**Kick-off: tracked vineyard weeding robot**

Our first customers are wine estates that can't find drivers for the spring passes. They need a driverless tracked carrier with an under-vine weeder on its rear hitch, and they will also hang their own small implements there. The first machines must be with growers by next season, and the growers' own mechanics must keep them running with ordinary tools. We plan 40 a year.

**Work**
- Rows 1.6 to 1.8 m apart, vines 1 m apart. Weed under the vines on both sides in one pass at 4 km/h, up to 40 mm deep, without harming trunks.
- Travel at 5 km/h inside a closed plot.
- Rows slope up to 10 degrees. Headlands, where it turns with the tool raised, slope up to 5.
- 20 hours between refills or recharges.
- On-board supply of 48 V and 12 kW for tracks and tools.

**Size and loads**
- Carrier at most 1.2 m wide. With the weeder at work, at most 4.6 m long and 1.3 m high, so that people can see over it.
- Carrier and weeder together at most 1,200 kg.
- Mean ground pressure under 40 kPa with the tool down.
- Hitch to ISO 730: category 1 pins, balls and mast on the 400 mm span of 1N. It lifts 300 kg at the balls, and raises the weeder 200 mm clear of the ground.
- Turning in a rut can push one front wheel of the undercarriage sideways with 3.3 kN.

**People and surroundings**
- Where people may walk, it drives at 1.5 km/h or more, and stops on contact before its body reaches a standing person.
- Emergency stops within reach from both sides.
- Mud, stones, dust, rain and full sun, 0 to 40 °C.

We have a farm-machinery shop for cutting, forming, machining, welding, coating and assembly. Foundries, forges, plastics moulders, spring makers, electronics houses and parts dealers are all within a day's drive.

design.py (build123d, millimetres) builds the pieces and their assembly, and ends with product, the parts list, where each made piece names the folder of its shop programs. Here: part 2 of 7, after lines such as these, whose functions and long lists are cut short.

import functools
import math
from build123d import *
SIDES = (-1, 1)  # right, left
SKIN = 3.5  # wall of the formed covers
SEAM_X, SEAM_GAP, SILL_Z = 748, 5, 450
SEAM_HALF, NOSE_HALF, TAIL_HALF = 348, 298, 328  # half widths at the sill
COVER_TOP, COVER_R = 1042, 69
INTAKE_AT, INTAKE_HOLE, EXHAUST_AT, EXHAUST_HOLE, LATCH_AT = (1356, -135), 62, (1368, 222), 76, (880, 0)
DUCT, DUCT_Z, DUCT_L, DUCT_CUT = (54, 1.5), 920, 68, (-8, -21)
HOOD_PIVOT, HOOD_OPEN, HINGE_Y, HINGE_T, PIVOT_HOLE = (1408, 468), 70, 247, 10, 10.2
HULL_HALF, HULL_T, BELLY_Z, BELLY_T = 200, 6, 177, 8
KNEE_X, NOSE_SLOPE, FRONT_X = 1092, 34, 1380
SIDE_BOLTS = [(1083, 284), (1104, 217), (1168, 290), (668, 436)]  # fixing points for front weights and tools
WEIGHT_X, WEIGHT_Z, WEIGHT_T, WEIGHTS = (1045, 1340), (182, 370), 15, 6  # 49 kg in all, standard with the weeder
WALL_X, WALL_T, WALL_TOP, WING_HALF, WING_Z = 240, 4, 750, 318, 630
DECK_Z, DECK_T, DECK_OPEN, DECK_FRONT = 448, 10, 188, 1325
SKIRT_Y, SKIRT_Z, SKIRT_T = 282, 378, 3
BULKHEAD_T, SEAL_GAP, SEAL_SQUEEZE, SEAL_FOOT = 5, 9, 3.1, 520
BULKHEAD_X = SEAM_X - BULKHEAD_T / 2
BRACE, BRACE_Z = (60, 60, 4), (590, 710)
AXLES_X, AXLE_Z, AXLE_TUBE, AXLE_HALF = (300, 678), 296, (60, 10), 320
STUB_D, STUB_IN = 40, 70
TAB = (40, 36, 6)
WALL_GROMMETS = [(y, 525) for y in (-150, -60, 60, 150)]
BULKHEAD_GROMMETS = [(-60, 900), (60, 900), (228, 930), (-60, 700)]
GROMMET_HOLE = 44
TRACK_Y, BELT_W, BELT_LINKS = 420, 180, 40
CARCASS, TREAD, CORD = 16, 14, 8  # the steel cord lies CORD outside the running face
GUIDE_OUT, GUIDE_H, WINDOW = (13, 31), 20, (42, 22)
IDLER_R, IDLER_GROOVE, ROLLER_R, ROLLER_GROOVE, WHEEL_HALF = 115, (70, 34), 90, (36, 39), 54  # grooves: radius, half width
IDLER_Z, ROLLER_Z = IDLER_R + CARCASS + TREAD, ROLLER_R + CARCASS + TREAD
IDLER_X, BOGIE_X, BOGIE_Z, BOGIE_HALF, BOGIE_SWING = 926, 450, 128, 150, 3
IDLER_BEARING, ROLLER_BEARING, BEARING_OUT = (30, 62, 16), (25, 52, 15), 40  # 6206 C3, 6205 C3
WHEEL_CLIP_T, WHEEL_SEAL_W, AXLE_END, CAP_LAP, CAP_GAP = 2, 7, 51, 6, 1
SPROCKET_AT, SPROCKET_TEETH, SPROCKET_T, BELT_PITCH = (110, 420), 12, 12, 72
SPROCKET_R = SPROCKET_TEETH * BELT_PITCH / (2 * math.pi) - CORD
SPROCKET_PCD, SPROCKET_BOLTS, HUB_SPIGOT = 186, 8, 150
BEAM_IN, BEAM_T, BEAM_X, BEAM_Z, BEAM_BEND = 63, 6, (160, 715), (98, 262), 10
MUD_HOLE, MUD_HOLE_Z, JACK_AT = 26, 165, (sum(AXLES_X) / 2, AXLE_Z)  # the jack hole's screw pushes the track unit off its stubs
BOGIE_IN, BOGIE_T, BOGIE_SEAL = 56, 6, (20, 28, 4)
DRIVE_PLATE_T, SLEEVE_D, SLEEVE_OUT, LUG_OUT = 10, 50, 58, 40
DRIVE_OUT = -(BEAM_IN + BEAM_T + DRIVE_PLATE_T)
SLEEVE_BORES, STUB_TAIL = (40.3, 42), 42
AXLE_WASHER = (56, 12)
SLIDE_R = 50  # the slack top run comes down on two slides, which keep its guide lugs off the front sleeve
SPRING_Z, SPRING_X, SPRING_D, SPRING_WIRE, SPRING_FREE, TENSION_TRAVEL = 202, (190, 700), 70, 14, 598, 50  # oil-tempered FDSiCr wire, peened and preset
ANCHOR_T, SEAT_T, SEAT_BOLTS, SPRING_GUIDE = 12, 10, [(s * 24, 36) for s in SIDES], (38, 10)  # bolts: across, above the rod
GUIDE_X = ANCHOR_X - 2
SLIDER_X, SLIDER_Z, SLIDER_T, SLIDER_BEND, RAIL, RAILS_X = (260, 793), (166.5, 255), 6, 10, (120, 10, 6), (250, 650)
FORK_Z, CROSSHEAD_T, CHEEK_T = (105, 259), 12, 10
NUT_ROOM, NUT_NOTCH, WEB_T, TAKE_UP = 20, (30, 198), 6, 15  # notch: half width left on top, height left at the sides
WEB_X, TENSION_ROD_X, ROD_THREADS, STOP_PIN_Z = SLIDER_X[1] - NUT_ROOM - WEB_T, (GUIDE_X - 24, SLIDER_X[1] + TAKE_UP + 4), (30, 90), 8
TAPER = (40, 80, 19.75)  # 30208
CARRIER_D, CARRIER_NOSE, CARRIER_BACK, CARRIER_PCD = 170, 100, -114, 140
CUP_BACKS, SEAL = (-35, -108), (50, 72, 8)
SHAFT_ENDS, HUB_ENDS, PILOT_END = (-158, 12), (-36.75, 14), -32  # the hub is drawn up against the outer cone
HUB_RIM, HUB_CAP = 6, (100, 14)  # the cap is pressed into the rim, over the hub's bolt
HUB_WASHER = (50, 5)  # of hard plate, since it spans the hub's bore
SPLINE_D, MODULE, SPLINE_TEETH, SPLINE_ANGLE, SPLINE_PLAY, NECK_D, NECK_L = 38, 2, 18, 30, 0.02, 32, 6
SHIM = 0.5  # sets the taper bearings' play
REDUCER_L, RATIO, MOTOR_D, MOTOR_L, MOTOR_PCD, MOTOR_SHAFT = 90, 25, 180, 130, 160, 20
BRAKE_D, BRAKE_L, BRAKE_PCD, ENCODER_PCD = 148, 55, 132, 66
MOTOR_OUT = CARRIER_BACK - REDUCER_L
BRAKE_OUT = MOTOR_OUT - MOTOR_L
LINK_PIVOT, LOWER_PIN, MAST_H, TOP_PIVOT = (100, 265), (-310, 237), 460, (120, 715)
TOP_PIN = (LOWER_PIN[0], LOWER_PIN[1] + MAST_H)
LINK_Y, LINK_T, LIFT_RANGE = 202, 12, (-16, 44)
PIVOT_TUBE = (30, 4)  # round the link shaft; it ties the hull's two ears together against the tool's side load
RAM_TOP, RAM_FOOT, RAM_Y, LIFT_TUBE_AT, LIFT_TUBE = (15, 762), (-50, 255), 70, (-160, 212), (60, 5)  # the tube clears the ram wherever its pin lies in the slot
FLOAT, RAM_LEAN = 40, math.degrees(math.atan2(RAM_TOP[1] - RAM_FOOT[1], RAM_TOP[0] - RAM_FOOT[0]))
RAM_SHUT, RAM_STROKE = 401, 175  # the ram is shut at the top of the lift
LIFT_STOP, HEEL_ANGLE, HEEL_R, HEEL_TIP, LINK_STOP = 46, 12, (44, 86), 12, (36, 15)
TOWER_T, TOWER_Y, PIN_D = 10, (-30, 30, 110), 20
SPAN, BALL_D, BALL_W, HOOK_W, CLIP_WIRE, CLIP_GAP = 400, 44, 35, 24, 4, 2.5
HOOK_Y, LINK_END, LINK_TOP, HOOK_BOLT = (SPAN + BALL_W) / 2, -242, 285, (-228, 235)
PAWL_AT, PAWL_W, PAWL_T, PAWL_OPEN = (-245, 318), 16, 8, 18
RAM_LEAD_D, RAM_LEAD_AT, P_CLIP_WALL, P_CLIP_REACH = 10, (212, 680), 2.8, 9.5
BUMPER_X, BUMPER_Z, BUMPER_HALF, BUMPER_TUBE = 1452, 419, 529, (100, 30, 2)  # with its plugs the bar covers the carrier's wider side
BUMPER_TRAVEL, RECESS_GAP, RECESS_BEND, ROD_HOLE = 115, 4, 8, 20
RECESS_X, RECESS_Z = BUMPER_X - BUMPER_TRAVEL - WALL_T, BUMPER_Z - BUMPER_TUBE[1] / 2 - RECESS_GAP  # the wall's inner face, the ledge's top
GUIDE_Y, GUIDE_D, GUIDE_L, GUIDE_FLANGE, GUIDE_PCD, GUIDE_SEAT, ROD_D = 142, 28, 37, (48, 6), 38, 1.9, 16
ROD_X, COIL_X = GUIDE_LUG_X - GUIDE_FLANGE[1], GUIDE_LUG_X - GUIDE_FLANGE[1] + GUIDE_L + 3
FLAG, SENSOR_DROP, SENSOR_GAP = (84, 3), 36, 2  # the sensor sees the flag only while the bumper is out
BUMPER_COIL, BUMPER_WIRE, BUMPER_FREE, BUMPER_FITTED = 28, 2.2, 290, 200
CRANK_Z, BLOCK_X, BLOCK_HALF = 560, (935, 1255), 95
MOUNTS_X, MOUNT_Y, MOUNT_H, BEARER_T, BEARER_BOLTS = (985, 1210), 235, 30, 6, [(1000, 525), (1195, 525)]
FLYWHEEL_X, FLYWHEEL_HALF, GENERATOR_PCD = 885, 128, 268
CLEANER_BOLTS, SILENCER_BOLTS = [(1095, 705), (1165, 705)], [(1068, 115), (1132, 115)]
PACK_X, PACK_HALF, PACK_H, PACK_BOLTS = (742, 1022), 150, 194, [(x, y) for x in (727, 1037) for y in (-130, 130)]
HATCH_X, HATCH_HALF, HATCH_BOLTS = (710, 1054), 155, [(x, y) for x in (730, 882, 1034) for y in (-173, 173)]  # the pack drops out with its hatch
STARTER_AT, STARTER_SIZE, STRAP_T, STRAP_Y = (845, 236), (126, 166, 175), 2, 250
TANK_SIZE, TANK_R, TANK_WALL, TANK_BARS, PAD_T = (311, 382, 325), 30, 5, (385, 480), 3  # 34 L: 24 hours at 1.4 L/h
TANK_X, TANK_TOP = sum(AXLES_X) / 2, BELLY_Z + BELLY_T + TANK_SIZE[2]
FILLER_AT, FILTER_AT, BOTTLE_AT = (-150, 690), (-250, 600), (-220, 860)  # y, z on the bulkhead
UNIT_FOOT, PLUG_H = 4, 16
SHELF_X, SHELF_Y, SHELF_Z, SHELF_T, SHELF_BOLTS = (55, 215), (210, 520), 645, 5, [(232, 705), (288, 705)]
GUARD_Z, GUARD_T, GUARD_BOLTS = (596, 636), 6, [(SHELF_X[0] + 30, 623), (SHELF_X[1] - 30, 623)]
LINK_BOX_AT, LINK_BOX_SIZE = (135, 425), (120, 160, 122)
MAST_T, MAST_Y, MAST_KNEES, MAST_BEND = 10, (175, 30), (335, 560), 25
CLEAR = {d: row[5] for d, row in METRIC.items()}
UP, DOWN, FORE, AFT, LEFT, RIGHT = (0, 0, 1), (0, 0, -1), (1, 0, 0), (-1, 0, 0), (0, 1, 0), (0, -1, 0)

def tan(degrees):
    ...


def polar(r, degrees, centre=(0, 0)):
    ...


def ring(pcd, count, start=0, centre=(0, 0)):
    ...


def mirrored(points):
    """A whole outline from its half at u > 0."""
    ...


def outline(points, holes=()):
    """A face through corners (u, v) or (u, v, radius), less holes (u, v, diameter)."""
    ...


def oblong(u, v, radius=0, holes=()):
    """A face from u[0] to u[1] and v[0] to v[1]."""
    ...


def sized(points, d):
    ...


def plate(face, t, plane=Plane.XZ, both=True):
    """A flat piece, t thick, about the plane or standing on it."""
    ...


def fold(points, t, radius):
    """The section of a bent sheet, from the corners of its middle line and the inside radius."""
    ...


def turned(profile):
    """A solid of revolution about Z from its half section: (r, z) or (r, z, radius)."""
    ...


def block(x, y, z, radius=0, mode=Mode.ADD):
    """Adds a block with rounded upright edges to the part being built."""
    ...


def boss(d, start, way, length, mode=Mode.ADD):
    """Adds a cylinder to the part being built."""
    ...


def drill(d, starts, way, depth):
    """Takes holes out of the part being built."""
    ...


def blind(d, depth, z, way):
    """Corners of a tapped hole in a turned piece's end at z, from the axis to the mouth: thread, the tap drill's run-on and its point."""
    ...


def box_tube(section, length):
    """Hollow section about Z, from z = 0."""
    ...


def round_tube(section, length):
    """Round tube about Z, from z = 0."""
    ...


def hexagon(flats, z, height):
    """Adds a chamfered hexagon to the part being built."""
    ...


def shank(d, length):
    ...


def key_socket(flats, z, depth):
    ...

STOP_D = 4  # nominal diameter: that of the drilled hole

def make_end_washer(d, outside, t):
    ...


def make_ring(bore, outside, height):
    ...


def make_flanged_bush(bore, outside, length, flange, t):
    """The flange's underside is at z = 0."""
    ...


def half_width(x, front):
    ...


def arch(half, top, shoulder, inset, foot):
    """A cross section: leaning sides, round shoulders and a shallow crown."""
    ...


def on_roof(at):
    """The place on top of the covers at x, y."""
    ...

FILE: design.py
def make_tool_plug():
    return turned([(0, 12), (22, 12), (22, 40), (29, 40), (29, 62), (25, 66), (23, 100), (14, 112), (0, 112)])


# ---------------------------------------------------------------- Hull

HULL_IN = HULL_HALF - HULL_T
CHIN_Z = BELLY_Z + (FRONT_X - HULL_T - KNEE_X) * tan(NOSE_SLOPE)
TANK_BAR_Z = TANK_TOP + 32
FILLER_SCREWS, FILTER_SCREWS, BOTTLE_SCREWS = ([(y + s * 38, z) for s in SIDES] for y, z in (FILLER_AT, FILTER_AT, BOTTLE_AT))
STRAP_BOLTS = [(STARTER_AT[0] + s * (STARTER_SIZE[0] / 2 + 18), STRAP_Y) for s in SIDES]


def make_hull_side():
    rear, deck = WALL_X + WALL_T, DECK_Z - DECK_T
    x, z = LINK_PIVOT
    corners = [(x - 38, z - 30, 30), (WALL_X - 20, BELLY_Z, 40), (KNEE_X, BELLY_Z, 12), (FRONT_X - HULL_T, CHIN_Z), (FRONT_X - HULL_T, RECESS_Z, RECESS_BEND + WALL_T),
               (RECESS_X, RECESS_Z, HULL_T / 2), (RECESS_X, deck), (BULKHEAD_X, deck), (BULKHEAD_X, WALL_TOP), (rear, WALL_TOP), (rear, 325), (x - 38, z + 34, 30)]
    holes = [(*LINK_PIVOT, PIN_D + 0.3), *((x, AXLE_Z, AXLE_TUBE[0] + 0.4) for x in AXLES_X), *((x, TANK_BAR_Z, 6) for x in TANK_BARS), *sized(SIDE_BOLTS, 10)]
    return plate(outline(corners, holes), HULL_T)


def make_front_weight():
    """Its lower edge follows the belly."""
    (back, front), (low, top) = WEIGHT_X, WEIGHT_Z
    corners = [(back, low, 10), (KNEE_X, low), (front, low + (front - KNEE_X) * tan(NOSE_SLOPE)), (front, top, 8), (back, top, 10)]
    return plate(outline(corners, sized(SIDE_BOLTS[:3], CLEAR[10])), WEIGHT_T)


def make_belly():
    z = BELLY_Z + BELLY_T / 2
    knee = KNEE_X - BELLY_T / 2 * tan(NOSE_SLOPE / 2)
    run = FRONT_X - HULL_T - BELLY_T / 2 * math.sin(math.radians(NOSE_SLOPE)) - 0.1 - knee
    with BuildPart() as belly:
        extrude(Plane.XZ * fold([(WALL_X, z), (knee, z), (knee + run, z + run * tan(NOSE_SLOPE))], BELLY_T, 20), HULL_IN, both=True)
        block(HATCH_X, (-HATCH_HALF, HATCH_HALF), (BELLY_Z, BELLY_Z + BELLY_T), 8, Mode.SUBTRACT)
        drill(8, [(x, y, BELLY_Z) for x, y in HATCH_BOLTS], UP, BELLY_T)
        drill(16, [(280, 0, BELLY_Z), (675, 0, BELLY_Z)], UP, BELLY_T)  # drains
    return belly.part


def make_pack_hatch():
    return plate(oblong((HATCH_X[0] - 12, HATCH_X[1] + 12), (-HULL_IN + 4, HULL_IN - 4), 15, sized(PACK_BOLTS + HATCH_BOLTS, CLEAR[8])), BELLY_T, Plane.XY, False)


def make_rear_wall():
    half = [(HULL_IN, BELLY_Z + BELLY_T), (HULL_IN, 325), (HULL_HALF, 325), (HULL_HALF, WING_Z - 60), (WING_HALF, WING_Z), (WING_HALF, WALL_TOP)]
    return plate(outline(mirrored(half), sized(WALL_GROMMETS, GROMMET_HOLE) + sized(SHELF_BOLTS, CLEAR[8])), WALL_T, Plane.YZ, False)


def make_wall_brace():
    return box_tube(BRACE, 2 * HULL_IN)


def guide_holes(at):
    return [(*at, GUIDE_D + 0.2), *sized(ring(GUIDE_PCD, 4, 45, at), 4)]


def make_front_wall():
    """Its middle is folded forward into the ledge and down to the belly; its wings close the skirts. The bend's reliefs straddle the hull's sides."""
    t, root, slot = WALL_T, RECESS_Z + RECESS_BEND, HULL_HALF + 0.3
    back, front, ledge = RECESS_X + t / 2, FRONT_X - HULL_T - t / 2, RECESS_Z - t / 2
    half = [(HULL_IN, root), (HULL_IN, root + t, t / 2), (slot, root + t, t / 2), (slot, SKIRT_Z - 2), (SKIRT_Y, SKIRT_Z - 2), (SKIRT_Y, DECK_Z - DECK_T)]
    with BuildPart() as wall:
        extrude(Plane.YZ.offset(RECESS_X) * outline(mirrored(half)), t, dir=FORE)
        extrude(Plane.XZ * fold([(back, root + t), (back, ledge), (front, ledge), (front, CHIN_Z + HULL_T)], t, RECESS_BEND), HULL_IN, both=True)
        drill(ROD_HOLE, [(RECESS_X, s * GUIDE_Y, BUMPER_Z) for s in SIDES], FORE, t)
    return wall.part


def make_deck():
    back = BULKHEAD_X
    edge = lambda x: half_width(x, True) - SKIN - 4
    half = [(FRONT_X - HULL_T, edge(FRONT_X), 6), (back, edge(back), 6), (back, DECK_OPEN), (DECK_FRONT, DECK_OPEN, 20)]
    holes = [*((x, s * MOUNT_Y, 10) for x in MOUNTS_X for s in SIDES), *sized(STRAP_BOLTS, 6)]
    return plate(outline([*half, *((p[0], -p[1], *p[2:]) for p in reversed(half))], holes), DECK_T, Plane.XY, False)


SKIRT_L = RECESS_X - SEAM_X - 10


def make_skirt():
    with BuildPart() as skirt:
        y, z = SKIRT_Y - SKIRT_T / 2, SKIRT_Z + SKIRT_T / 2
        extrude(Plane.YZ * fold([(HULL_HALF, z), (y, z), (y, DECK_Z - DECK_T)], SKIRT_T, 4), SKIRT_L / 2, both=True)
    return skirt.part


def make_bulkhead():
    with BuildPart() as bulkhead:
        with BuildSketch(Plane.YZ):
            add(arch(SEAM_HALF, COVER_TOP, COVER_R, SEAL_GAP, DECK_Z))
            add(outline(mirrored([(SEAM_HALF - SKIN - 3, DECK_Z), (SEAM_HALF - SKIN - 3, SEAL_FOOT)])))  # reaches the cover's tabs
            for points, d in ((BULKHEAD_GROMMETS, GROMMET_HOLE), ([FILLER_AT], 42), (FILLER_SCREWS + FILTER_SCREWS + BOTTLE_SCREWS, 5)):
                with Locations(*points):
                    Circle(d / 2, mode=Mode.SUBTRACT)
        extrude(amount=BULKHEAD_T)
    return bulkhead.part


def make_striker():
    """Stands on the bulkhead; the latch's tongue turns in under its nose."""
    latch = on_roof(LATCH_AT)
    tip, root = ((latch * Pos(u, 0, -22)).position for u in (-26, -80))
    back = SEAM_X + BULKHEAD_T / 2
    return plate(outline([(back, 950), (root.X, root.Z, 10), (tip.X, tip.Z), (tip.X, tip.Z + 12, 4), (back + 12, tip.Z + 12, 4), (back + 12, 1010), (back, 1010)]), HULL_T)


def make_cross_tube():
    """Both ends are bored true for the stub axles."""
    r, bore, seat, depth = AXLE_TUBE[0] / 2, AXLE_TUBE[0] / 2 - AXLE_TUBE[1], STUB_TAIL / 2, STUB_IN + 2
    end = [(bore, depth), (seat, depth), (seat, 1), (seat + 1, 0), (r, 0)]
    return turned([*end, *((a, 2 * AXLE_HALF - z) for a, z in reversed(end))])


def make_stub_axle():
    """From the cross tube's end."""
    r, tail, collar, tip = STUB_D / 2, STUB_TAIL / 2 - 0.05, TRACK_Y + DRIVE_OUT - AXLE_HALF, TRACK_Y + SLEEVE_OUT - 1 - AXLE_HALF
    return turned([(0, -STUB_IN), (tail - 1, -STUB_IN), (tail, 1 - STUB_IN), (tail, 0), (25, 0), (25, collar), (r - 0.05, collar), (r - 0.05, tip - 1), (r - 1.05, tip), *blind(16, 36, tip, 1)[::-1]])


def make_tower_plate():
    corners = [(WALL_X, 560), (WALL_X, WALL_TOP), (172, WALL_TOP, 30), (75, 794, 150), (-18, 794, 30), (-18, 712, 30), (92, 712, 25), (92, 560, 20)]
    return plate(outline(corners, [(*RAM_TOP, PIN_D + 0.3), (*TOP_PIVOT, 19.3), (RAM_LEAD_AT[0] - RAM_LEAD_D / 2 - P_CLIP_REACH, RAM_LEAD_AT[1], 6)]), TOWER_T)


def make_tab():
    """Its edge at x = 0 is welded on."""
    length, width, t = TAB
    return plate(outline([(0, -width / 2), (length, -width / 2, 8), (length, width / 2, 8), (0, width / 2)], [(22, 0, 6)]), t, Plane.XY.offset(-t), False)


def make_hinge_lug():
    x, z = HOOD_PIVOT
    return plate(outline([(FRONT_X - 45, DECK_Z), (FRONT_X, DECK_Z), (x + 13, z - 12, 10), (x + 13, z + 13, 11), (FRONT_X - 45, z + 4, 8)], [(x, z, 8)]), HINGE_T)


def make_shoulder_screw(d, length):
    """ISO 7379; the shoulder's end is at z = 0."""
    thread, thread_l, head, head_h, key = {10: (8, 11, 16, 7, 5), 16: (12, 18, 24, 11, 8)}[d]
    with BuildPart() as screw:
        add(turned([(0, -thread_l), (thread / 2, -thread_l), (thread / 2, 0), (d / 2, 0), (d / 2, length), (head / 2, length), (head / 2, length + head_h), (0, length + head_h)]))
        key_socket(key, length + head_h, 0.8 * key)
    return screw.part


LINK_BOX_SCREWS = [(LINK_BOX_AT[0] + x, LINK_BOX_AT[1] + y) for x in (-68, 68) for y in (-50, 50)]
LINK_BOX_PLUGS = (-20, 20)


def make_shelf():
    t, z, neck = SHELF_T, SHELF_Z - SHELF_T / 2, (SHELF_Y[0], WING_HALF - 2)
    with BuildPart() as shelf:
        extrude(Plane.YZ.offset(SHELF_X[0]) * fold([(SHELF_Y[0], z), (SHELF_Y[1] - t / 2, z), (SHELF_Y[1] - t / 2, z - 31)], t, 6), SHELF_X[1] - SHELF_X[0], dir=FORE)
        extrude(Plane.XZ.offset(-neck[0]) * fold([(SHELF_X[1], z), (WALL_X - t / 2, z), (WALL_X - t / 2, WALL_TOP - 15)], t, 6), neck[1] - neck[0], dir=LEFT)
        drill(CLEAR[8], [(WALL_X, y, z) for y, z in SHELF_BOLTS], AFT, t)
        drill(5, [(x, y, SHELF_Z) for x, y in LINK_BOX_SCREWS], DOWN, t)
        drill(8, [(x, SHELF_Y[1], z) for x, z in GUARD_BOLTS], RIGHT, t)
    return shelf.part


def make_shelf_guard():
    return plate(oblong(SHELF_X, GUARD_Z, 4, sized(GUARD_BOLTS, CLEAR[8])), GUARD_T)


def make_link_box():
    """Sealed interface to smart implements."""
    l, w, h = LINK_BOX_SIZE
    with BuildPart() as box:
        block((-l / 2, l / 2), (-w / 2, w / 2), (0, h), 26)
        fillet(box.edges().group_by(Axis.Z)[-1], 10)
        block((-l / 2 - 1.5, l / 2 + 1.5), (-8, -4), (0, h - 12))
        block((-77, 77), (-60, 60), (0, UNIT_FOOT), 6)
        for x in LINK_BOX_PLUGS:
            boss(20, (x, -w / 2, 50), RIGHT, 18)
        drill(CLEAR[5], [(x - LINK_BOX_AT[0], y - LINK_BOX_AT[1], 0) for x, y in LINK_BOX_SCREWS], UP, UNIT_FOOT)
    return box.part


# ---------------------------------------------------------------- Bumper


def make_bumper_bar():
    (w, _, wall), rods = BUMPER_TUBE, [BUMPER_HALF + s * GUIDE_Y for s in SIDES]
    with BuildPart() as bar:
        add(box_tube(BUMPER_TUBE, 2 * BUMPER_HALF))
        drill(ROD_D, [(-w / 2, 0, z) for z in rods], FORE, wall)
        drill(CLEAR[6], [(w / 2, 0, z) for z in rods], AFT, wall)
    return bar.part


def make_bumper_strip():
    with BuildPart() as strip:
        extrude(outline(mirrored([(11, 0), (15, 6, 4), (15, 22, 12)]), [(0, 11, 12)]), 2 * BUMPER_HALF)
        drill(12, [(0, 0, BUMPER_HALF + s * GUIDE_Y) for s in SIDES], LEFT, 4)  # room for the rods' screws
    return strip.part


def make_bumper_rod():
    """Along Z from the flag. It passes the bar's rear wall, and is screwed to its front one."""
    r, tip = ROD_D / 2 - 0.005, BUMPER_X + BUMPER_TUBE[0] - BUMPER_TUBE[2] - ROD_X  # h6
    return turned([*blind(8, 20, 0, -1), (r - 1, 0), (r, 1), (r, tip - 1), (r - 1, tip), *blind(6, 16, tip, 1)[::-1]])


def make_bumper_flag():
    return make_end_washer(8, *FLAG)


def make_guide_lug():
    """About its guide; X points outboard, to the hull's side. The rear ones also carry the sensors."""
    wall, low = HULL_IN - GUIDE_Y, -SENSOR_DROP - 16
    corners = [(wall, low), (wall, 14), (wall - 8, 14), (wall - 20, 26, 6), (-26, 26, 14), (-26, low, 14)]
    return plate(outline(corners, [*guide_holes((0, 0)), (0, -SENSOR_DROP, 12.2)]), HULL_T, Plane.XY)


def make_bumper_guide():
    """The flange's seat is at z = 0."""
    (flange, t), holes = GUIDE_FLANGE, ring(GUIDE_PCD, 4, 45)
    with BuildPart() as guide:
        add(make_flanged_bush(ROD_D, GUIDE_D, GUIDE_L, flange, t))
        drill(CLEAR[4], [(x, y, 0) for x, y in holes], UP, t)
        drill(7.5, [(x, y, GUIDE_SEAT) for x, y in holes], UP, t)
    return guide.part


def make_clamp_collar():
    with BuildPart() as collar:
        add(make_ring(ROD_D - 0.01, 34, 13))
        block((0, 20), (-0.8, 0.8), (0, 13), mode=Mode.SUBTRACT)
    return collar.part


def make_bumper_spring():
    return make_ring(BUMPER_COIL - 2 * BUMPER_WIRE, BUMPER_COIL, BUMPER_FITTED)


def make_sensor():
    """M12 barrel, sensing face at z = 0."""
    return turned([(0, 0), (6, 0), (6, 40), (4, 40), (4, 46), (0, 46)])


# ---------------------------------------------------------------- Tracks

BELT_WHEELS = [(SPROCKET_AT, SPROCKET_R), ((0, IDLER_Z), IDLER_R), ((IDLER_X, IDLER_Z), IDLER_R)]


def belt_line(grow):
    """The closed line that lies grow outside the belt's running face, starting on top of the sprocket."""
    normals = []
    for (a, ra), (b, rb) in zip(BELT_WHEELS, BELT_WHEELS[1:] + BELT_WHEELS[:1]):
        normals.append(math.degrees(math.atan2(b[1] - a[1], b[0] - a[0]) - math.acos((ra - rb) / math.dist(a, b))) % 360)
    turns = [(90, normals[0]), (normals[0], normals[1]), (normals[1], normals[2] + 360), (normals[2], 90)]
    arcs = [[Vector(polar(r + grow, a, centre)) for a in (start, (start + end) / 2, end)] for (centre, r), (start, end) in zip(BELT_WHEELS + BELT_WHEELS[:1], turns)]
    edges = [Edge.make_three_point_arc(*arcs[0])]
    for before, arc in zip(arcs, arcs[1:]):
        edges += [Edge.make_line(before[2], arc[0]), Edge.make_three_point_arc(*arc)]
    return Wire(edges)


def make_belt():
    """Drawn flat: X forward, Y up, Z across."""
    cord = belt_line(CORD)
    link = lambda k: Plane(cord @ (k / BELT_LINKS), x_dir=cord % (k / BELT_LINKS), z_dir=UP)  # its Y points into the loop
    top = CORD - CARCASS
    gap = outline(mirrored([(25, top - TREAD - 2), (15, top + 0.5, 5)]))
    guide = outline(mirrored([(15, CORD - 2), (7, CORD + GUIDE_H, 4)]))
    with BuildPart() as belt:
        extrude(Face(belt_line(CARCASS + TREAD), [belt_line(0)]), BELT_W / 2, both=True)
        add([plate(gap, BELT_W / 2 + 2, link(k + 0.25 * s + 0.25).offset(s * (BELT_W / 4 + 1))) for k in range(BELT_LINKS) for s in SIDES], mode=Mode.SUBTRACT)
        add([plate(oblong((-WINDOW[0] / 2, WINDOW[0] / 2), (-30, 14)), WINDOW[1], link(k)) for k in range(BELT_LINKS)], mode=Mode.SUBTRACT)
        add([plate(guide, GUIDE_OUT[1] - GUIDE_OUT[0], link(k + 0.5).offset(s * sum(GUIDE_OUT) / 2)) for k in range(BELT_LINKS) for s in SIDES])
    return belt.part


def make_beam_half(hand):
    """The channel is too deep for the brake, so two angles are welded along its back, bolted on the rear axle and the bogie's pin as spacers."""
    y, top = BEAM_IN + BEAM_T / 2, BEAM_Z[1] - BEAM_T / 2
    side = [(-36, BEAM_Z[0] + 12, 30), (120, BEAM_Z[0], 40), (BEAM_X[1], BEAM_Z[0], 15), (BEAM_X[1], 300), (BEAM_X[0], 300), (BEAM_X[0], 232, 10), (-36, 172, 30)]
    with BuildPart() as beam:
        extrude(Plane.YZ.offset(-40) * fold([(0, top), (y, top), (y, BEAM_Z[0])], BEAM_T, BEAM_BEND), 800, dir=FORE)
        extrude(Plane.XZ * outline(side, sized([(0, IDLER_Z), (BOGIE_X, BOGIE_Z)], CLEAR[12])), 80, both=True, mode=Mode.INTERSECT)
        for s in SIDES:  # a window for each roller bolt, and a hole above it that lets mud out
            x = BOGIE_X + s * BOGIE_HALF
            extrude(Plane.XZ * oblong((x - 17, x + 17), (60, 143), 16), 80, both=True, mode=Mode.SUBTRACT)
            drill(MUD_HOLE, [(x, 0, MUD_HOLE_Z)], LEFT, 80)
        if hand < 0:
            mirror(about=Plane.XZ, mode=Mode.REPLACE)
    return beam.part


def make_right_beam_half():
    return make_beam_half(-1)


def make_left_beam_half():
    return make_beam_half(1)


def make_drive_plate():
    (x, z), (rear, front) = SPROCKET_AT, AXLES_X
    corners = [(x - 100, z + 140, 99), (x - 100, z - 70, 90), (BEAM_X[0], 205, 30), (front + 36, 205, 10), (front + 36, AXLE_Z + 30, 36)]
    holes = [(x, z, CARRIER_NOSE + 0.3), *sized(ring(CARRIER_PCD, 6, 0, SPROCKET_AT), CLEAR[10]), *((a, AXLE_Z, SLEEVE_D + 0.4) for a in AXLES_X), (*JACK_AT, 12)]
    with BuildSketch() as face:
        add(outline(corners, holes))
        add(outline([(rear + 60, 275, 12), (JACK_AT[0] - 30, 275, 12), (JACK_AT[0] - 30, 363, 12), (rear + 60, 395, 12)]), mode=Mode.SUBTRACT)  # soil falls out
    return plate(face.sketch, DRIVE_PLATE_T)


def make_sleeve_lug():
    h = AXLE_Z - BEAM_Z[1]
    return plate(outline(mirrored([(39, -h), (39, 39, 38)]), [(0, 0, SLEEVE_D + 0.4)]), DRIVE_PLATE_T)


BELT_FALL = math.degrees(math.atan2(SPROCKET_AT[1] - IDLER_Z, IDLER_X - SPROCKET_AT[0]) + math.asin((SPROCKET_R - IDLER_R) / math.dist(SPROCKET_AT, (IDLER_X, IDLER_Z))))


def make_belt_slide():
    """About the front sleeve, which it carries."""
    h, top = AXLE_Z - BEAM_Z[1], polar(SLIDE_R, 90 - BELT_FALL)
    return plate(outline([(-65, -h), (BEAM_X[1] - AXLES_X[1], -h), (*polar(36, -BELT_FALL, top), 20), (*polar(-70, -BELT_FALL, top), 25)], [(0, 0, SLEEVE_D + 0.4)]), DRIVE_PLATE_T)


def make_sleeve(d):
    r, bore, length = SLEEVE_D / 2, d / 2, SLEEVE_OUT - DRIVE_OUT
    return turned([(bore, 1), (bore + 1, 0), (r, 0), (r, length), (bore + 0.5, length), (bore, length - 0.5)])


def make_axle_sleeve():
    return make_sleeve(SLEEVE_BORES[0])


def make_front_sleeve():
    return make_sleeve(SLEEVE_BORES[1])


def make_axle_washer():
    return make_end_washer(16, *AXLE_WASHER)


def make_spring_anchor():
    top, holes = BEAM_Z[1] - BEAM_T, [(0, SPRING_Z, SPRING_GUIDE[0] + 0.5), *((y, SPRING_Z + z, CLEAR[8]) for y, z in SEAT_BOLTS)]
    return plate(outline(mirrored([(BEAM_IN, SPRING_Z - SPRING_D / 2), (BEAM_IN, top - 12), (BEAM_IN - 12, top)]), holes), ANCHOR_T, Plane.YZ, False)


def make_recoil_spring():
    return make_ring(SPRING_D - 2 * SPRING_WIRE, SPRING_D, SPRING_X[1] - SPRING_X[0])


def seat_plate(holes):
    r, top = SPRING_D / 2, SLIDER_Z[1] - SLIDER_T - 1 - SPRING_Z
    return plate(outline(mirrored([(r, -r, 30), (r, top, 3)]), holes), SEAT_T, Plane.XY, False)


def make_spring_seat():
    return seat_plate([(0, 0, SPRING_GUIDE[0] + 0.3), *sized(SEAT_BOLTS, 8)])


def make_rod_seat():
    return seat_plate([(0, 0, 16.3)])


SPRING_GUIDE_L, TENSION_ROD_L = SPRING_X[1] - TENSION_TRAVEL - GUIDE_X, TENSION_ROD_X[1] - TENSION_ROD_X[0]


def make_spring_guide():
    return round_tube(SPRING_GUIDE, SPRING_GUIDE_L)


def make_tension_rod():
    """Along Z from its tail; M16 at both ends."""
    with BuildPart() as rod:
        boss(16, (0, 0, 0), UP, TENSION_ROD_L)
        chamfer(rod.edges().filter_by(GeomType.CIRCLE), 1)
        drill(STOP_D, [(0, -10, STOP_PIN_Z)], LEFT, 20)
    return rod.part


def make_guide_rail():
    return plate(oblong((-RAIL[0] / 2, RAIL[0] / 2), (0, RAIL[1]), 2), RAIL[2])


SLIDER_IN = BEAM_IN - 1 - SLIDER_T


def make_fork_slider():
    """Both corners are notched at the tension nut."""
    y, (low, top), (tail, nose) = SLIDER_IN + SLIDER_T / 2, SLIDER_Z, SLIDER_X
    with BuildPart() as slider:
        extrude(Plane.YZ.offset(tail) * fold(mirrored([(y, low), (y, top - SLIDER_T / 2)]), SLIDER_T, SLIDER_BEND), nose - tail, dir=FORE)
        for s in SIDES:
            block((nose - NUT_ROOM, nose), (s * NUT_NOTCH[0], s * BEAM_IN), (NUT_NOTCH[1], top), mode=Mode.SUBTRACT)
    return slider.part


def make_fork_web():
    """Closes the slider behind the tension nut."""
    low, top = SLIDER_Z[0], SLIDER_Z[1] - SLIDER_T
    return plate(outline(mirrored([(SLIDER_IN, low), (SLIDER_IN, top - SLIDER_BEND), (SLIDER_IN - SLIDER_BEND, top)]), [(0, SPRING_Z, CLEAR[16])]), WEB_T, Plane.YZ, False)


def make_fork_crosshead():
    return plate(oblong((-BEAM_IN, BEAM_IN), FORK_Z, 0, [(0, SPRING_Z, CLEAR[16])]), CROSSHEAD_T, Plane.YZ, False)


def make_fork_cheek():
    (low, top), root, nose = FORK_Z, SLIDER_X[1], IDLER_X + 28
    corners = [(root, low), (nose, IDLER_Z - 30, 27), (nose, IDLER_Z + 14, 27), (root + 22, top - 9, 20), (root, top - 9)]
    return plate(outline(corners, [(IDLER_X, IDLER_Z, CLEAR[12])]), CHEEK_T)

def make_wheel(radius, groove, bearing):
    """Two treads that straddle the guide lugs. Each bearing goes into the through bore from its own side, behind a DIN 472 circlip; the seal is pressed in after it."""
    seat, w, (floor, g), b = bearing[1] / 2 - 0.008, WHEEL_HALF, groove, BEARING_OUT  # M7
    recess, mouth, clip = bearing[1] / 2 + CAP_LAP + CAP_GAP, AXLE_END - CAP_GAP, b + WHEEL_CLIP_T + 0.15
    half = [(floor, g), (radius, g), (radius, w - 1.5), (radius - 1.5, w), (recess, w), (recess, mouth), (seat + 1, mouth), (seat, mouth - 1), (seat, clip), (seat + 1.5, clip), (seat + 1.5, b), (seat, b)]
    return turned([*half, *((a, -z) for a, z in reversed(half))])


def make_axle(bearing):
    r, collar = bearing[0] / 2 - 0.008, BEARING_OUT - bearing[2]  # g6: the inner rings stand still
    end = [(r + 3, collar), (r, collar), (r, AXLE_END - 1), (r - 1, AXLE_END), *blind(12, 24, AXLE_END, 1)[::-1]]
    return turned([*end, *((a, -z) for a, z in reversed(end))])


def make_idler():
    return make_wheel(IDLER_R, IDLER_GROOVE, IDLER_BEARING)


def make_roller():
    return make_wheel(ROLLER_R, ROLLER_GROOVE, ROLLER_BEARING)


def make_idler_axle():
    return make_axle(IDLER_BEARING)


def make_roller_axle():
    return make_axle(ROLLER_BEARING)


def make_idler_cap():
    return make_ring(12.3, IDLER_BEARING[1] + 2 * CAP_LAP, BEAM_IN - AXLE_END)


def make_roller_cap():
    return make_ring(12.3, ROLLER_BEARING[1] + 2 * CAP_LAP, BOGIE_IN - AXLE_END)


def make_bogie_plate():
    half = [(BOGIE_HALF + 28, ROLLER_Z - 28, 27), (BOGIE_HALF + 28, ROLLER_Z + 28, 27), (60, ROLLER_Z + 28, 60), (25, BOGIE_Z + 30, 40)]
    return plate(outline(mirrored(half), [(0, BOGIE_Z, 36.2), *((s * BOGIE_HALF, ROLLER_Z, CLEAR[12]) for s in SIDES)]), BOGIE_T)


BOGIE_END = BEAM_IN - 0.5
BOGIE_SEAT = BOGIE_END - 0.5 - BOGIE_SEAL[2]


def make_bogie_hub():
    """A wiper seal lies outside each bush."""
    seal = BOGIE_SEAL[1] / 2
    end = [(21, BOGIE_IN), (18, BOGIE_IN), (18, BOGIE_END - 0.5), (17.5, BOGIE_END), (seal + 0.5, BOGIE_END), (seal, BOGIE_END - 0.5), (seal, BOGIE_SEAT), (12, BOGIE_SEAT), (11.5, BOGIE_SEAT - 0.5)]
    return turned([*end, *((a, -z) for a, z in reversed(end))])


def make_bogie_pin():
    end = [(9.98, BEAM_IN - 1), (8.98, BEAM_IN), *blind(12, 24, BEAM_IN, 1)[::-1]]
    return turned([*end, *((a, -z) for a, z in reversed(end))])


# ---------------------------------------------------------------- Final drive: Z outboard from the track's middle, X up


def make_sprocket():
    r, pitch = SPROCKET_R, 360 / SPROCKET_TEETH
    with BuildPart() as sprocket:
        with BuildSketch():
            Circle(r)
            with PolarLocations(0, SPROCKET_TEETH):
                add(outline([(r - 6, -19), (r + 17, -6, 4), (r + 17, 6, 4), (r - 6, 19)]))
            Circle(HUB_SPIGOT / 2 + 0.15, mode=Mode.SUBTRACT)
            with Locations(*ring(SPROCKET_PCD, SPROCKET_BOLTS, pitch * 0.75)):
                Circle(CLEAR[10] / 2, mode=Mode.SUBTRACT)
        extrude(amount=SPROCKET_T / 2, both=True)
    return sprocket.part


SPROCKET_HOLES = ring(SPROCKET_PCD, SPROCKET_BOLTS, 22.5)
HUB_FLANGE, SPLINE_R = 14, MODULE * SPLINE_TEETH / 2
SPLINE_TIP, SPLINE_ROOT, SPLINE_BORE = SPLINE_D / 2 - 0.1 * MODULE, SPLINE_D / 2 - 1.2 * MODULE, SPLINE_D - 2 * MODULE
SPLINE_THICK = MODULE * math.pi / 2 + (SPLINE_D - 2 * SPLINE_R - 1.1 * MODULE) * tan(SPLINE_ANGLE)  # on the pitch circle
SPLINES = [(SHAFT_ENDS[0], CUP_BACKS[1] - 1 - NECK_L), (PILOT_END + 1 + NECK_L, SHAFT_ENDS[1])]
JOURNAL_D, COLLAR_ENDS = TAPER[0] + 0.024, (CUP_BACKS[1] + TAPER[2], CUP_BACKS[0] - TAPER[2])  # m6


def spline(root, tip, play):
    """The shaft's involute teeth between two radii; play thickens each flank."""
    base = SPLINE_R * math.cos(math.radians(SPLINE_ANGLE))
    involute = lambda r: math.degrees(math.tan(math.acos(base / r)) - math.acos(base / r))
    half = lambda r: math.degrees((SPLINE_THICK / 2 + play) / SPLINE_R) + involute(SPLINE_R) - involute(r)
    with BuildSketch() as tooth:
        with BuildLine():
            left, right = ([polar(r, s * half(r)) for r in (root - 0.3, SPLINE_R, tip)] for s in SIDES)
            Line(left[0], right[0])
            ThreePointArc(*right)
            ThreePointArc(right[2], (tip, 0), left[2])
            ThreePointArc(*left[::-1])
        make_face()
    with BuildSketch() as teeth:
        Circle(root)
        with PolarLocations(0, SPLINE_TEETH):
            add(tooth.sketch)
    return teeth.sketch


def hub_spline():
    return spline(SPLINE_BORE / 2, SPLINE_D / 2, SPLINE_PLAY / 2)


def hub_profile():
    (back, face), seat, r, s, pilot = HUB_ENDS, -SPROCKET_T / 2, SPLINE_BORE / 2, SEAL[0] / 2, JOURNAL_D / 2 + 0.02
    rim, cap = face + HUB_RIM, HUB_CAP[0] / 2
    return [(r, PILOT_END + 2.5), (pilot, PILOT_END + 1.5), (pilot, back + 0.5), (pilot + 0.5, back), (s - 1, back), (s, back + 2), (s, seat - HUB_FLANGE), (104, seat - HUB_FLANGE), (105, seat - HUB_FLANGE + 1), (105, seat),
            (HUB_SPIGOT / 2, seat), (HUB_SPIGOT / 2, rim - 2), (HUB_SPIGOT / 2 - 2, rim), (cap + 0.5, rim), (cap, rim - 0.5), (cap, face), (r + 0.5, face), (r, face - 0.5)]


def make_sprocket_hub():
    with BuildPart() as hub:
        add(turned(hub_profile()))
        extrude(Plane.XY.offset(HUB_ENDS[0]) * hub_spline(), HUB_ENDS[1] - HUB_ENDS[0], dir=UP, mode=Mode.SUBTRACT)
        drill(10, [(x, y, -SPROCKET_T / 2) for x, y in SPROCKET_HOLES], DOWN, HUB_FLANGE)
    return hub.part


def make_hub_washer():
    return make_end_washer(12, *HUB_WASHER)


def make_hub_cap():
    r, h = HUB_CAP[0] / 2, HUB_CAP[1]
    return turned([(r - 1, 0), (r, 0), (r, h, 3), (0, h), (0, h - 1), (r - 1, h - 1, 2)])


def shaft_profile(allowance=0):
    ((inner, a), (b, outer)), (c, d), r, neck, j = SPLINES, COLLAR_ENDS, SPLINE_TIP, NECK_D / 2, JOURNAL_D / 2 + allowance
    return [(0, inner), (r - 1, inner), (r, inner + 1), (r, a), (neck, a), (neck, a + NECK_L), (r, a + NECK_L), (r, CUP_BACKS[1]), (j, CUP_BACKS[1]), (j, c), (25, c), (25, d), (j, d), (j, PILOT_END),
            (r, PILOT_END), (r, b - NECK_L), (neck, b - NECK_L), (neck, b), (r, b), (r, outer - 1), (r - 1, outer), *blind(12, 24, outer, 1)[::-1]]


def make_drive_shaft():
    with BuildSketch() as gaps:
        Circle(SPLINE_TIP + 1)
        add(spline(SPLINE_ROOT, SPLINE_TIP + 0.5, -SPLINE_PLAY), mode=Mode.SUBTRACT)
    with BuildPart() as shaft:
        add(turned(shaft_profile()))
        for low, high in SPLINES:
            extrude(Plane.XY.offset(low) * gaps.sketch, high - low, dir=UP, mode=Mode.SUBTRACT)
    return shaft.part


def carrier_profile():
    cup, seal, nose, back = TAPER[1] / 2 - 0.012, SEAL[1] / 2, CARRIER_NOSE / 2, CARRIER_BACK  # N7
    return [(cup + 1, back), (CARRIER_D / 2 - 1, back), (CARRIER_D / 2, back + 1), (CARRIER_D / 2, DRIVE_OUT), (nose, DRIVE_OUT), (nose, -23), (nose - 1, -22), (29, -22), (29, -25), (seal, -25),
            (seal, CUP_BACKS[0]), (cup, CUP_BACKS[0]), (cup, back + 1)]


def make_bearing_carrier():
    with BuildPart() as carrier:
        add(turned(carrier_profile()))
        drill(CLEAR[10], [(x, y, CARRIER_BACK) for x, y in ring(CARRIER_PCD, 6, 30)], UP, DRIVE_OUT - CARRIER_BACK)
    return carrier.part


def make_taper_cup():
    return turned([(32.4, 0), (40, 0, 1.5), (40, 16), (36.3, 16)])


def make_taper_cone():
    return turned([(20, 1.75), (27, 1.75), (27, 4), (33.3, 4), (36.2, 16), (29, 17.5), (29, TAPER[2]), (20, TAPER[2], 1.5)])


def make_reducer_housing():
    a, b = CARRIER_BACK, MOTOR_OUT
    with BuildPart() as housing:
        add(turned([(22, CUP_BACKS[1] - SHIM), (39.95, CUP_BACKS[1] - SHIM), (39.95, a), (CARRIER_D / 2, a), (CARRIER_D / 2, a - 20), (67, a - 24), (67, b + 12), (MOTOR_D / 2, b + 12), (MOTOR_D / 2, b),
                    (55, b), (55, b + 4), (14, b + 4), (14, b + 5.8), (20.1, b + 5.8), (20.1, b + 30), (30.1, b + 30), (30.1, a + 2.2), (22, a + 2.2)]))
        drill(10, [(x, y, a) for x, y in ring(CARRIER_PCD, 6, 30)], DOWN, 19)
        drill(CLEAR[8], [(x, y, b) for x, y in ring(MOTOR_PCD, 4, 45)], UP, 12)
        drill(16, [(x, y, a) for x, y in ring(MOTOR_PCD, 4, 45)], DOWN, 24)  # the motor's screws and their key pass here
    return housing.part


def make_reducer_output():
    with BuildPart() as output:
        boss(60, (0, 0, MOTOR_OUT + 30.2), UP, CARRIER_BACK + 2 - MOTOR_OUT - 30.2)
        extrude(Plane.XY.offset(SHAFT_ENDS[0] - 2) * hub_spline(), 50, dir=UP, mode=Mode.SUBTRACT)
    return output.part


def motor_key(z0, z1, mode):
    block((0, MOTOR_SHAFT / 2 + 2.5), (-3, 3), (z0, z1), mode=mode)


def make_reducer_input():
    with BuildPart() as sun:
        add(turned([(MOTOR_SHAFT / 2, MOTOR_OUT + 6), (20, MOTOR_OUT + 6), (20, MOTOR_OUT + 30), (0, MOTOR_OUT + 30), (0, MOTOR_OUT + 28), (MOTOR_SHAFT / 2, MOTOR_OUT + 28)]))
        motor_key(MOTOR_OUT + 6, MOTOR_OUT + 28, Mode.SUBTRACT)
    return sun.part


MOTOR_PLUG = (108, MOTOR_OUT - 66)  # above the axis, out
MAGNET_OUT = BRAKE_OUT - BRAKE_L + 4


def make_motor_stator():
    a, b, r = MOTOR_OUT, BRAKE_OUT, MOTOR_D / 2
    fins = [p for z in range(a - 26, b + 20, -12) for p in ((r, z), (r - 6, z - 1), (r - 6, z - 6), (r, z - 7))]
    with BuildPart() as stator:
        add(turned([(10.05, a + 3), (54.95, a + 3), (54.95, a), (r, a), *fins, (r, b + 3), (r - 3, b), (10.05, b), (10.05, b + 15), (50.5, b + 15), (50.5, a - 15), (10.05, a - 15)]))
        block((75, 128), (-38, 38), (MOTOR_PLUG[1] - 35, MOTOR_PLUG[1] + 35), 6)
        for way in (LEFT, RIGHT):
            boss(28, (MOTOR_PLUG[0], 0, MOTOR_PLUG[1]), way, 52)
        drill(8, [(x, y, a) for x, y in ring(MOTOR_PCD, 4, 45)], DOWN, 18)
        drill(6, [(x, y, b) for x, y in ring(BRAKE_PCD, 3, 60)], UP, 14)
    return stator.part


def make_motor_rotor():
    a, b, r = MOTOR_OUT, BRAKE_OUT, MOTOR_SHAFT / 2
    with BuildPart() as rotor:
        add(turned([(0, a + 27), (r, a + 27), (r, a - 15.2), (50, a - 15.2), (50, b + 15.2), (r, b + 15.2), (r, MAGNET_OUT), (3, MAGNET_OUT), (3, MAGNET_OUT + 10), (0, MAGNET_OUT + 10)]))
        motor_key(a + 6, a + 26, Mode.ADD)
        motor_key(b - 20, b - 1, Mode.ADD)
    return rotor.part


def make_brake_body():
    a, r = BRAKE_OUT, BRAKE_D / 2
    with BuildPart() as brake:
        add(turned([(59, a), (r, a), (r, a - BRAKE_L), (22, a - BRAKE_L), (22, a - 10.3), (59, a - 10.3)]))
        drill(CLEAR[6], [(x, y, a) for x, y in ring(BRAKE_PCD, 3, 60)], DOWN, BRAKE_L)
        drill(4, [(x, y, a - BRAKE_L) for x, y in ring(ENCODER_PCD, 2, 90)], UP, 12)
        boss(14, (r - 2, 0, a - 26), FORE, 14)
    return brake.part


def make_brake_disc():
    a = BRAKE_OUT
    with BuildPart() as disc:
        add(turned([(MOTOR_SHAFT / 2, a - 0.1), (58, a - 0.1), (58, a - 10.2), (20, a - 10.2), (20, a - 25), (MOTOR_SHAFT / 2, a - 25)]))
        motor_key(a - 25, a, Mode.SUBTRACT)
    return disc.part


def make_encoder_magnet():
    with BuildPart() as magnet:
        hexagon(14, 0, 6)
        shank(6, 8)
    return magnet.part


def make_encoder():
    """Reads the magnet on the motor shaft's end."""
    a = BRAKE_OUT - BRAKE_L
    with BuildPart() as encoder:
        add(turned([(12, a), (39, a), (39, a - 4), (27, a - 4), (27, a - 18), (0, a - 18), (0, a - 3), (12, a - 3)]))
        drill(CLEAR[4], [(x, y, a) for x, y in ring(ENCODER_PCD, 2, 90)], DOWN, 4)
        boss(10, (24, 0, a - 11), FORE, 18)
    return encoder.part


# ---------------------------------------------------------------- Hitch


RAM_PIN = polar(-FLOAT, RAM_LEAN, RAM_FOOT)
PAWL_LEAN, PAWL_L = math.degrees(math.atan2(PAWL_AT[1] - LOWER_PIN[1], PAWL_AT[0] - LOWER_PIN[0])), math.dist(PAWL_AT, LOWER_PIN) - BALL_D / 2 - 0.3


def make_lower_link():
    """Its top edge is hollowed where it passes the track motor."""
    (x, z), (tube_x, tube_z) = LINK_PIVOT, LIFT_TUBE_AT
    heel = [(*polar(r, HEEL_ANGLE + turn, LINK_PIVOT), radius) for r, turn, radius in ((HEEL_R[0], 0, 6), (HEEL_R[1], 0, 2), (HEEL_R[1], HEEL_TIP, 8))]
    corners = [(x + 22, z - 26, 25), *heel, (x + 45, z + 42, 60), (-5, 280, 100), (-150, 290, 60), (-185, LINK_TOP, 60), (LINK_END, LINK_TOP), (LINK_END, 202), (tube_x - 10, tube_z - 44, 60)]
    return plate(outline(corners, [(x, z, 23), (*HOOK_BOLT, 10)]), LINK_T)


def make_pivot_tube():
    return round_tube(PIVOT_TUBE, 2 * HULL_IN)


def make_link_stop():
    """About the links' pivot; the heel lands on its top, which is left free of weld."""
    length, height = LINK_STOP
    return plate(oblong((HEEL_R[1] - length, HEEL_R[1]), (-height, 0), 2), LINK_T)


def make_hook(side):
    """About its own middle in Y. Its tail laps the link's outer face; the flared mouth takes the ball from above."""
    (x, z), seat = LOWER_PIN, BALL_D / 2 + 0.15
    corners = [(-190, 206, 12), (-190, 292, 20), (-218, 345, 14), (-262, 340, 14), (x + 32, z + 52, 20), (x + 18, z + 22), (x + 18, z), (x - 18, z), (x - 18, z + 22), (x - 38, z + 50, 4), (x - 50, z + 30, 12), (x - 50, z - 48, 46), (-255, z - 48, 80)]
    with BuildPart() as hook:
        extrude(Plane.XZ * outline(corners, [(*HOOK_BOLT, CLEAR[10])]), HOOK_W / 2, both=True)
        with Locations((x, 0, z)):
            Sphere(seat, mode=Mode.SUBTRACT)
        drill(2 * seat, [(x, 0, z)], UP, 120)
        block((LINK_END, -150), (side * (LINK_Y + LINK_T - HOOK_Y), -side * HOOK_W), (150, LINK_TOP), mode=Mode.SUBTRACT)
        with BuildSketch(Plane.XZ):
            with Locations(PAWL_AT):
                for turn in (0, PAWL_OPEN / 2, PAWL_OPEN):
                    Rectangle(2 * PAWL_L + 4, PAWL_W + 0.2, rotation=PAWL_LEAN + turn)
                Circle(5, mode=Mode.SUBTRACT)
        extrude(amount=PAWL_T / 2 + 0.2, both=True, mode=Mode.SUBTRACT)
    return hook.part


def make_right_hook():
    return make_hook(-1)


def make_left_hook():
    return make_hook(1)


def make_hook_pawl():
    """Along X from the ball to its pull ring; the ball's lift goes straight into its pin."""
    with BuildPart() as pawl:
        extrude(Plane.XZ * oblong((-PAWL_L, 47), (-PAWL_W / 2, PAWL_W / 2), 3, [(0, 0, 10.1)]), PAWL_T / 2, both=True)
        with Locations(Location((58, 0, 0), (90, 0, 0))):
            Torus(14, 3.5)
    return pawl.part


def make_hitch_ball():
    with BuildPart() as ball:
        Sphere(BALL_D / 2)
        Box(BALL_D, BALL_D, BALL_W, mode=Mode.INTERSECT)
        Hole(22.4 / 2)
    return ball.part


def make_lift_tube():
    return round_tube(LIFT_TUBE, 2 * LINK_Y)


def make_ram_lug():
    (x, z), eye, (low_x, low_z) = RAM_FOOT, 39, polar(-2 * FLOAT, RAM_LEAN, RAM_FOOT)
    with BuildSketch() as face:
        add(outline([(low_x + 22, low_z - 24, 20), (x + 28, z + 26, 20), (x - 22, z + 30, 20), polar(eye, 110, LIFT_TUBE_AT), polar(eye, 256, LIFT_TUBE_AT), (low_x - 18, low_z - 24, 20)]))
        with Locations(LIFT_TUBE_AT):
            Circle(eye)
            Circle(LIFT_TUBE[0] / 2 + 0.2, mode=Mode.SUBTRACT)
        with Locations(RAM_PIN):
            SlotCenterToCenter(2 * FLOAT, PIN_D + 0.3, rotation=RAM_LEAN, mode=Mode.SUBTRACT)
    return plate(face.sketch, 10)


def make_link_shaft():
    clip, r = LINK_Y + LINK_T + 0.2, PIN_D / 2 - 0.02
    end = [(r, clip), (9.5, clip), (9.5, clip + 1.3), (r, clip + 1.3), (r, clip + 5), (r - 1, clip + 6), (0, clip + 6)]
    return turned([*end, *((a, -z) for a, z in reversed(end))])


RAM_GRIP = TOWER_Y[2] - TOWER_Y[1] + TOWER_T


def make_ram_pin():
    """The head's underside is at z = 0."""
    r, clip = PIN_D / 2 - 0.02, -RAM_GRIP - 0.2
    return turned([(0, 5), (13, 5), (14, 4), (14, 0), (r, 0), (r, clip), (9.5, clip), (9.5, clip - 1.3), (r, clip - 1.3), (r, clip - 4), (r - 1, clip - 5), (0, clip - 5)])


def hitch_pin_profile(d, grip):
    r, tip = d / 2, -grip - 16
    return [(0, 7), (r + 3, 7), (r + 4, 6), (r + 4, 0), (r, 0), (r, tip + 4), (r - 2, tip), (0, tip)]


def make_hitch_pin(d, grip):
    with BuildPart() as pin:
        add(turned(hitch_pin_profile(d, grip)))
        drill(CLIP_WIRE + 0.5, [(-d, 0, -grip - CLIP_GAP)], FORE, 2 * d)
    return pin.part


LOWER_GRIP, TOP_GRIP = SPAN / 2 + BALL_W + 0.5 - MAST_Y[0] + MAST_T / 2, TOWER_Y[1] - TOWER_Y[0] + TOWER_T
TOP_LINK_L = math.dist(TOP_PIVOT, TOP_PIN)


def make_top_pin():
    return make_hitch_pin(19, TOP_GRIP)


def make_lower_pin():
    return make_hitch_pin(22, LOWER_GRIP)


def make_top_link():
    """Along Z between its ball eyes. Each category 1 ball, 44 wide, is drawn in one with its two spacer washers."""
    a, b = 85, TOP_LINK_L - 85
    with BuildPart() as link:
        add(turned([(0, 15), (10, 15), (10, a - 12), (16, a - 12), (16, a), (13, a), (15, a + 40), (15, b - 40), (13, b), (10, b), (10, TOP_LINK_L - 15), (0, TOP_LINK_L - 15)]))
        for z in (0, TOP_LINK_L):
            boss(50, (0, -10, z), LEFT, 20)
            boss(30, (0, -24.5, z), LEFT, 49)
            drill(19.3, [(0, -25, z)], LEFT, 50)
    return link.part


RAM_FLOOR = 70  # from the upper eye to the bottom of the bore


def make_ram_tube():
    """Hangs along -Z from its upper eye."""
    with BuildPart() as tube:
        add(turned([(0, -15), (20, -15), (28, -45), (28, -350), (20, -356), (14.05, -356), (14.05, -RAM_FLOOR), (0, -RAM_FLOOR)]))
        boss(40, (0, -34.5, 0), LEFT, 69)
        drill(PIN_D + 0.1, [(0, -40, 0)], LEFT, 80)
    return tube.part


RAM_PLUG = (26, 78, -160)


def make_ram_drive():
    with BuildPart() as drive:
        extrude(Plane.XZ.offset(-5) * oblong((-128, 8), (-298, -100), 16), 90, dir=LEFT)
        drill(56, [(0, 0, -90)], DOWN, 240)
        boss(18, RAM_PLUG, AFT, 20)
    return drive.part


def make_ram_rod():
    """Stands along Z on its lower eye."""
    with BuildPart() as rod:
        boss(28, (0, 0, 12), UP, RAM_SHUT - RAM_FLOOR - 12)
        boss(40, (0, -34.5, 0), LEFT, 69)
        drill(PIN_D + 0.1, [(0, -40, 0)], LEFT, 80)
    return rod.part


# ---------------------------------------------------------------- Generator set

GENERATOR_BOLTS = ring(GENERATOR_PCD, 4, 45, (0, CRANK_Z))
MANIFOLD_Z, COOLANT_X, COOLANT, RADIATOR_PORTS = 820, 1170, [(78, 858), (128, 575)], [(60, 845), (128, 540)]
FUEL_RETURN, RUN_SOLENOID, TAIL_PIPE_Z = (-20, 815), (-72, 818), DUCT_Z - 8


def flywheel_flange():
    with BuildSketch() as flange:
        Circle(145)
        Rectangle(2 * FLYWHEEL_HALF, 300, mode=Mode.INTERSECT)
    return flange.sketch


def make_engine():
    (rear, front), half = BLOCK_X, BLOCK_HALF
    with BuildPart() as engine:
        block(BLOCK_X, (-half, half), (470, 760), 14)
        block((960, 1235), (-85, 85), (408, 470), 25)  # sump
        block((950, 1245), (-85, 85), (760, 835), 12)  # head
        extrude(Plane.YZ.offset(970) * outline(mirrored([(58, 835), (50, 880, 16)])), 255, dir=FORE)  # rocker cover
        boss(40, (1190, 0, 880), UP, 16)  # oil filler
        extrude(Plane.YZ.offset(FLYWHEEL_X) * Pos(0, CRANK_Z) * flywheel_flange(), rear - FLYWHEEL_X, dir=FORE)  # flywheel housing
        extrude(Plane.YZ.offset(front) * outline(mirrored([(70, 485, 30), (85, 740, 40)])), 18, dir=FORE)  # timing cover
        boss(110, (front, 0, CRANK_Z), FORE, 38)  # pulley
        boss(76, (rear, 122, 665), FORE, 150)  # starter
        boss(36, (rear + 10, 122, 712), FORE, 80)
        block((1075, 1200), (-145, -half), (585, 665), 10)  # injection pump
        boss(70, (1010, -half, 610), RIGHT, 75)  # oil filter
        block((985, 1215), (-125, -85), (780, MANIFOLD_Z), 12)  # intake manifold
        block((1010, 1190), (85, 140), (775, MANIFOLD_Z), 12)  # exhaust manifold
        boss(34, (995, -105, 800), AFT, 35)
        block((1120, 1150), (50, 92), (835, 878), 6)  # thermostat housing
        block((1110, 1150), (half, 148), (556, 594), 8)  # water pump's elbow
        for y, z in COOLANT:
            boss(30, (1140, y, z), FORE, COOLANT_X - 1140)
        boss(14, (1085, -130, 625), AFT, 25)  # fuel inlet
        boss(18, (965, -60, 790), AFT, 30)  # harness plug
        boss(10, (965, *FUEL_RETURN), AFT, 30)
        boss(12, (965, *RUN_SOLENOID), AFT, 30)
        for x in (1020, 1085, 1150):
            boss(20, (x, -70, 835), UP, 35)  # injectors
        drill(220, [(FLYWHEEL_X, 0, CRANK_Z)], FORE, 6)  # SAE 5 spigot
        drill(8, [(FLYWHEEL_X, y, z) for y, z in GENERATOR_BOLTS], FORE, 22)
        for s in SIDES:
            drill(10, [(x, s * half, z) for x, z in BEARER_BOLTS], (0, -s, 0), 24)
        drill(8, [(x, -half, z) for x, z in CLEANER_BOLTS], LEFT, 20)
        drill(8, [(x, y, MANIFOLD_Z) for x, y in SILENCER_BOLTS], DOWN, 20)
    return engine.part
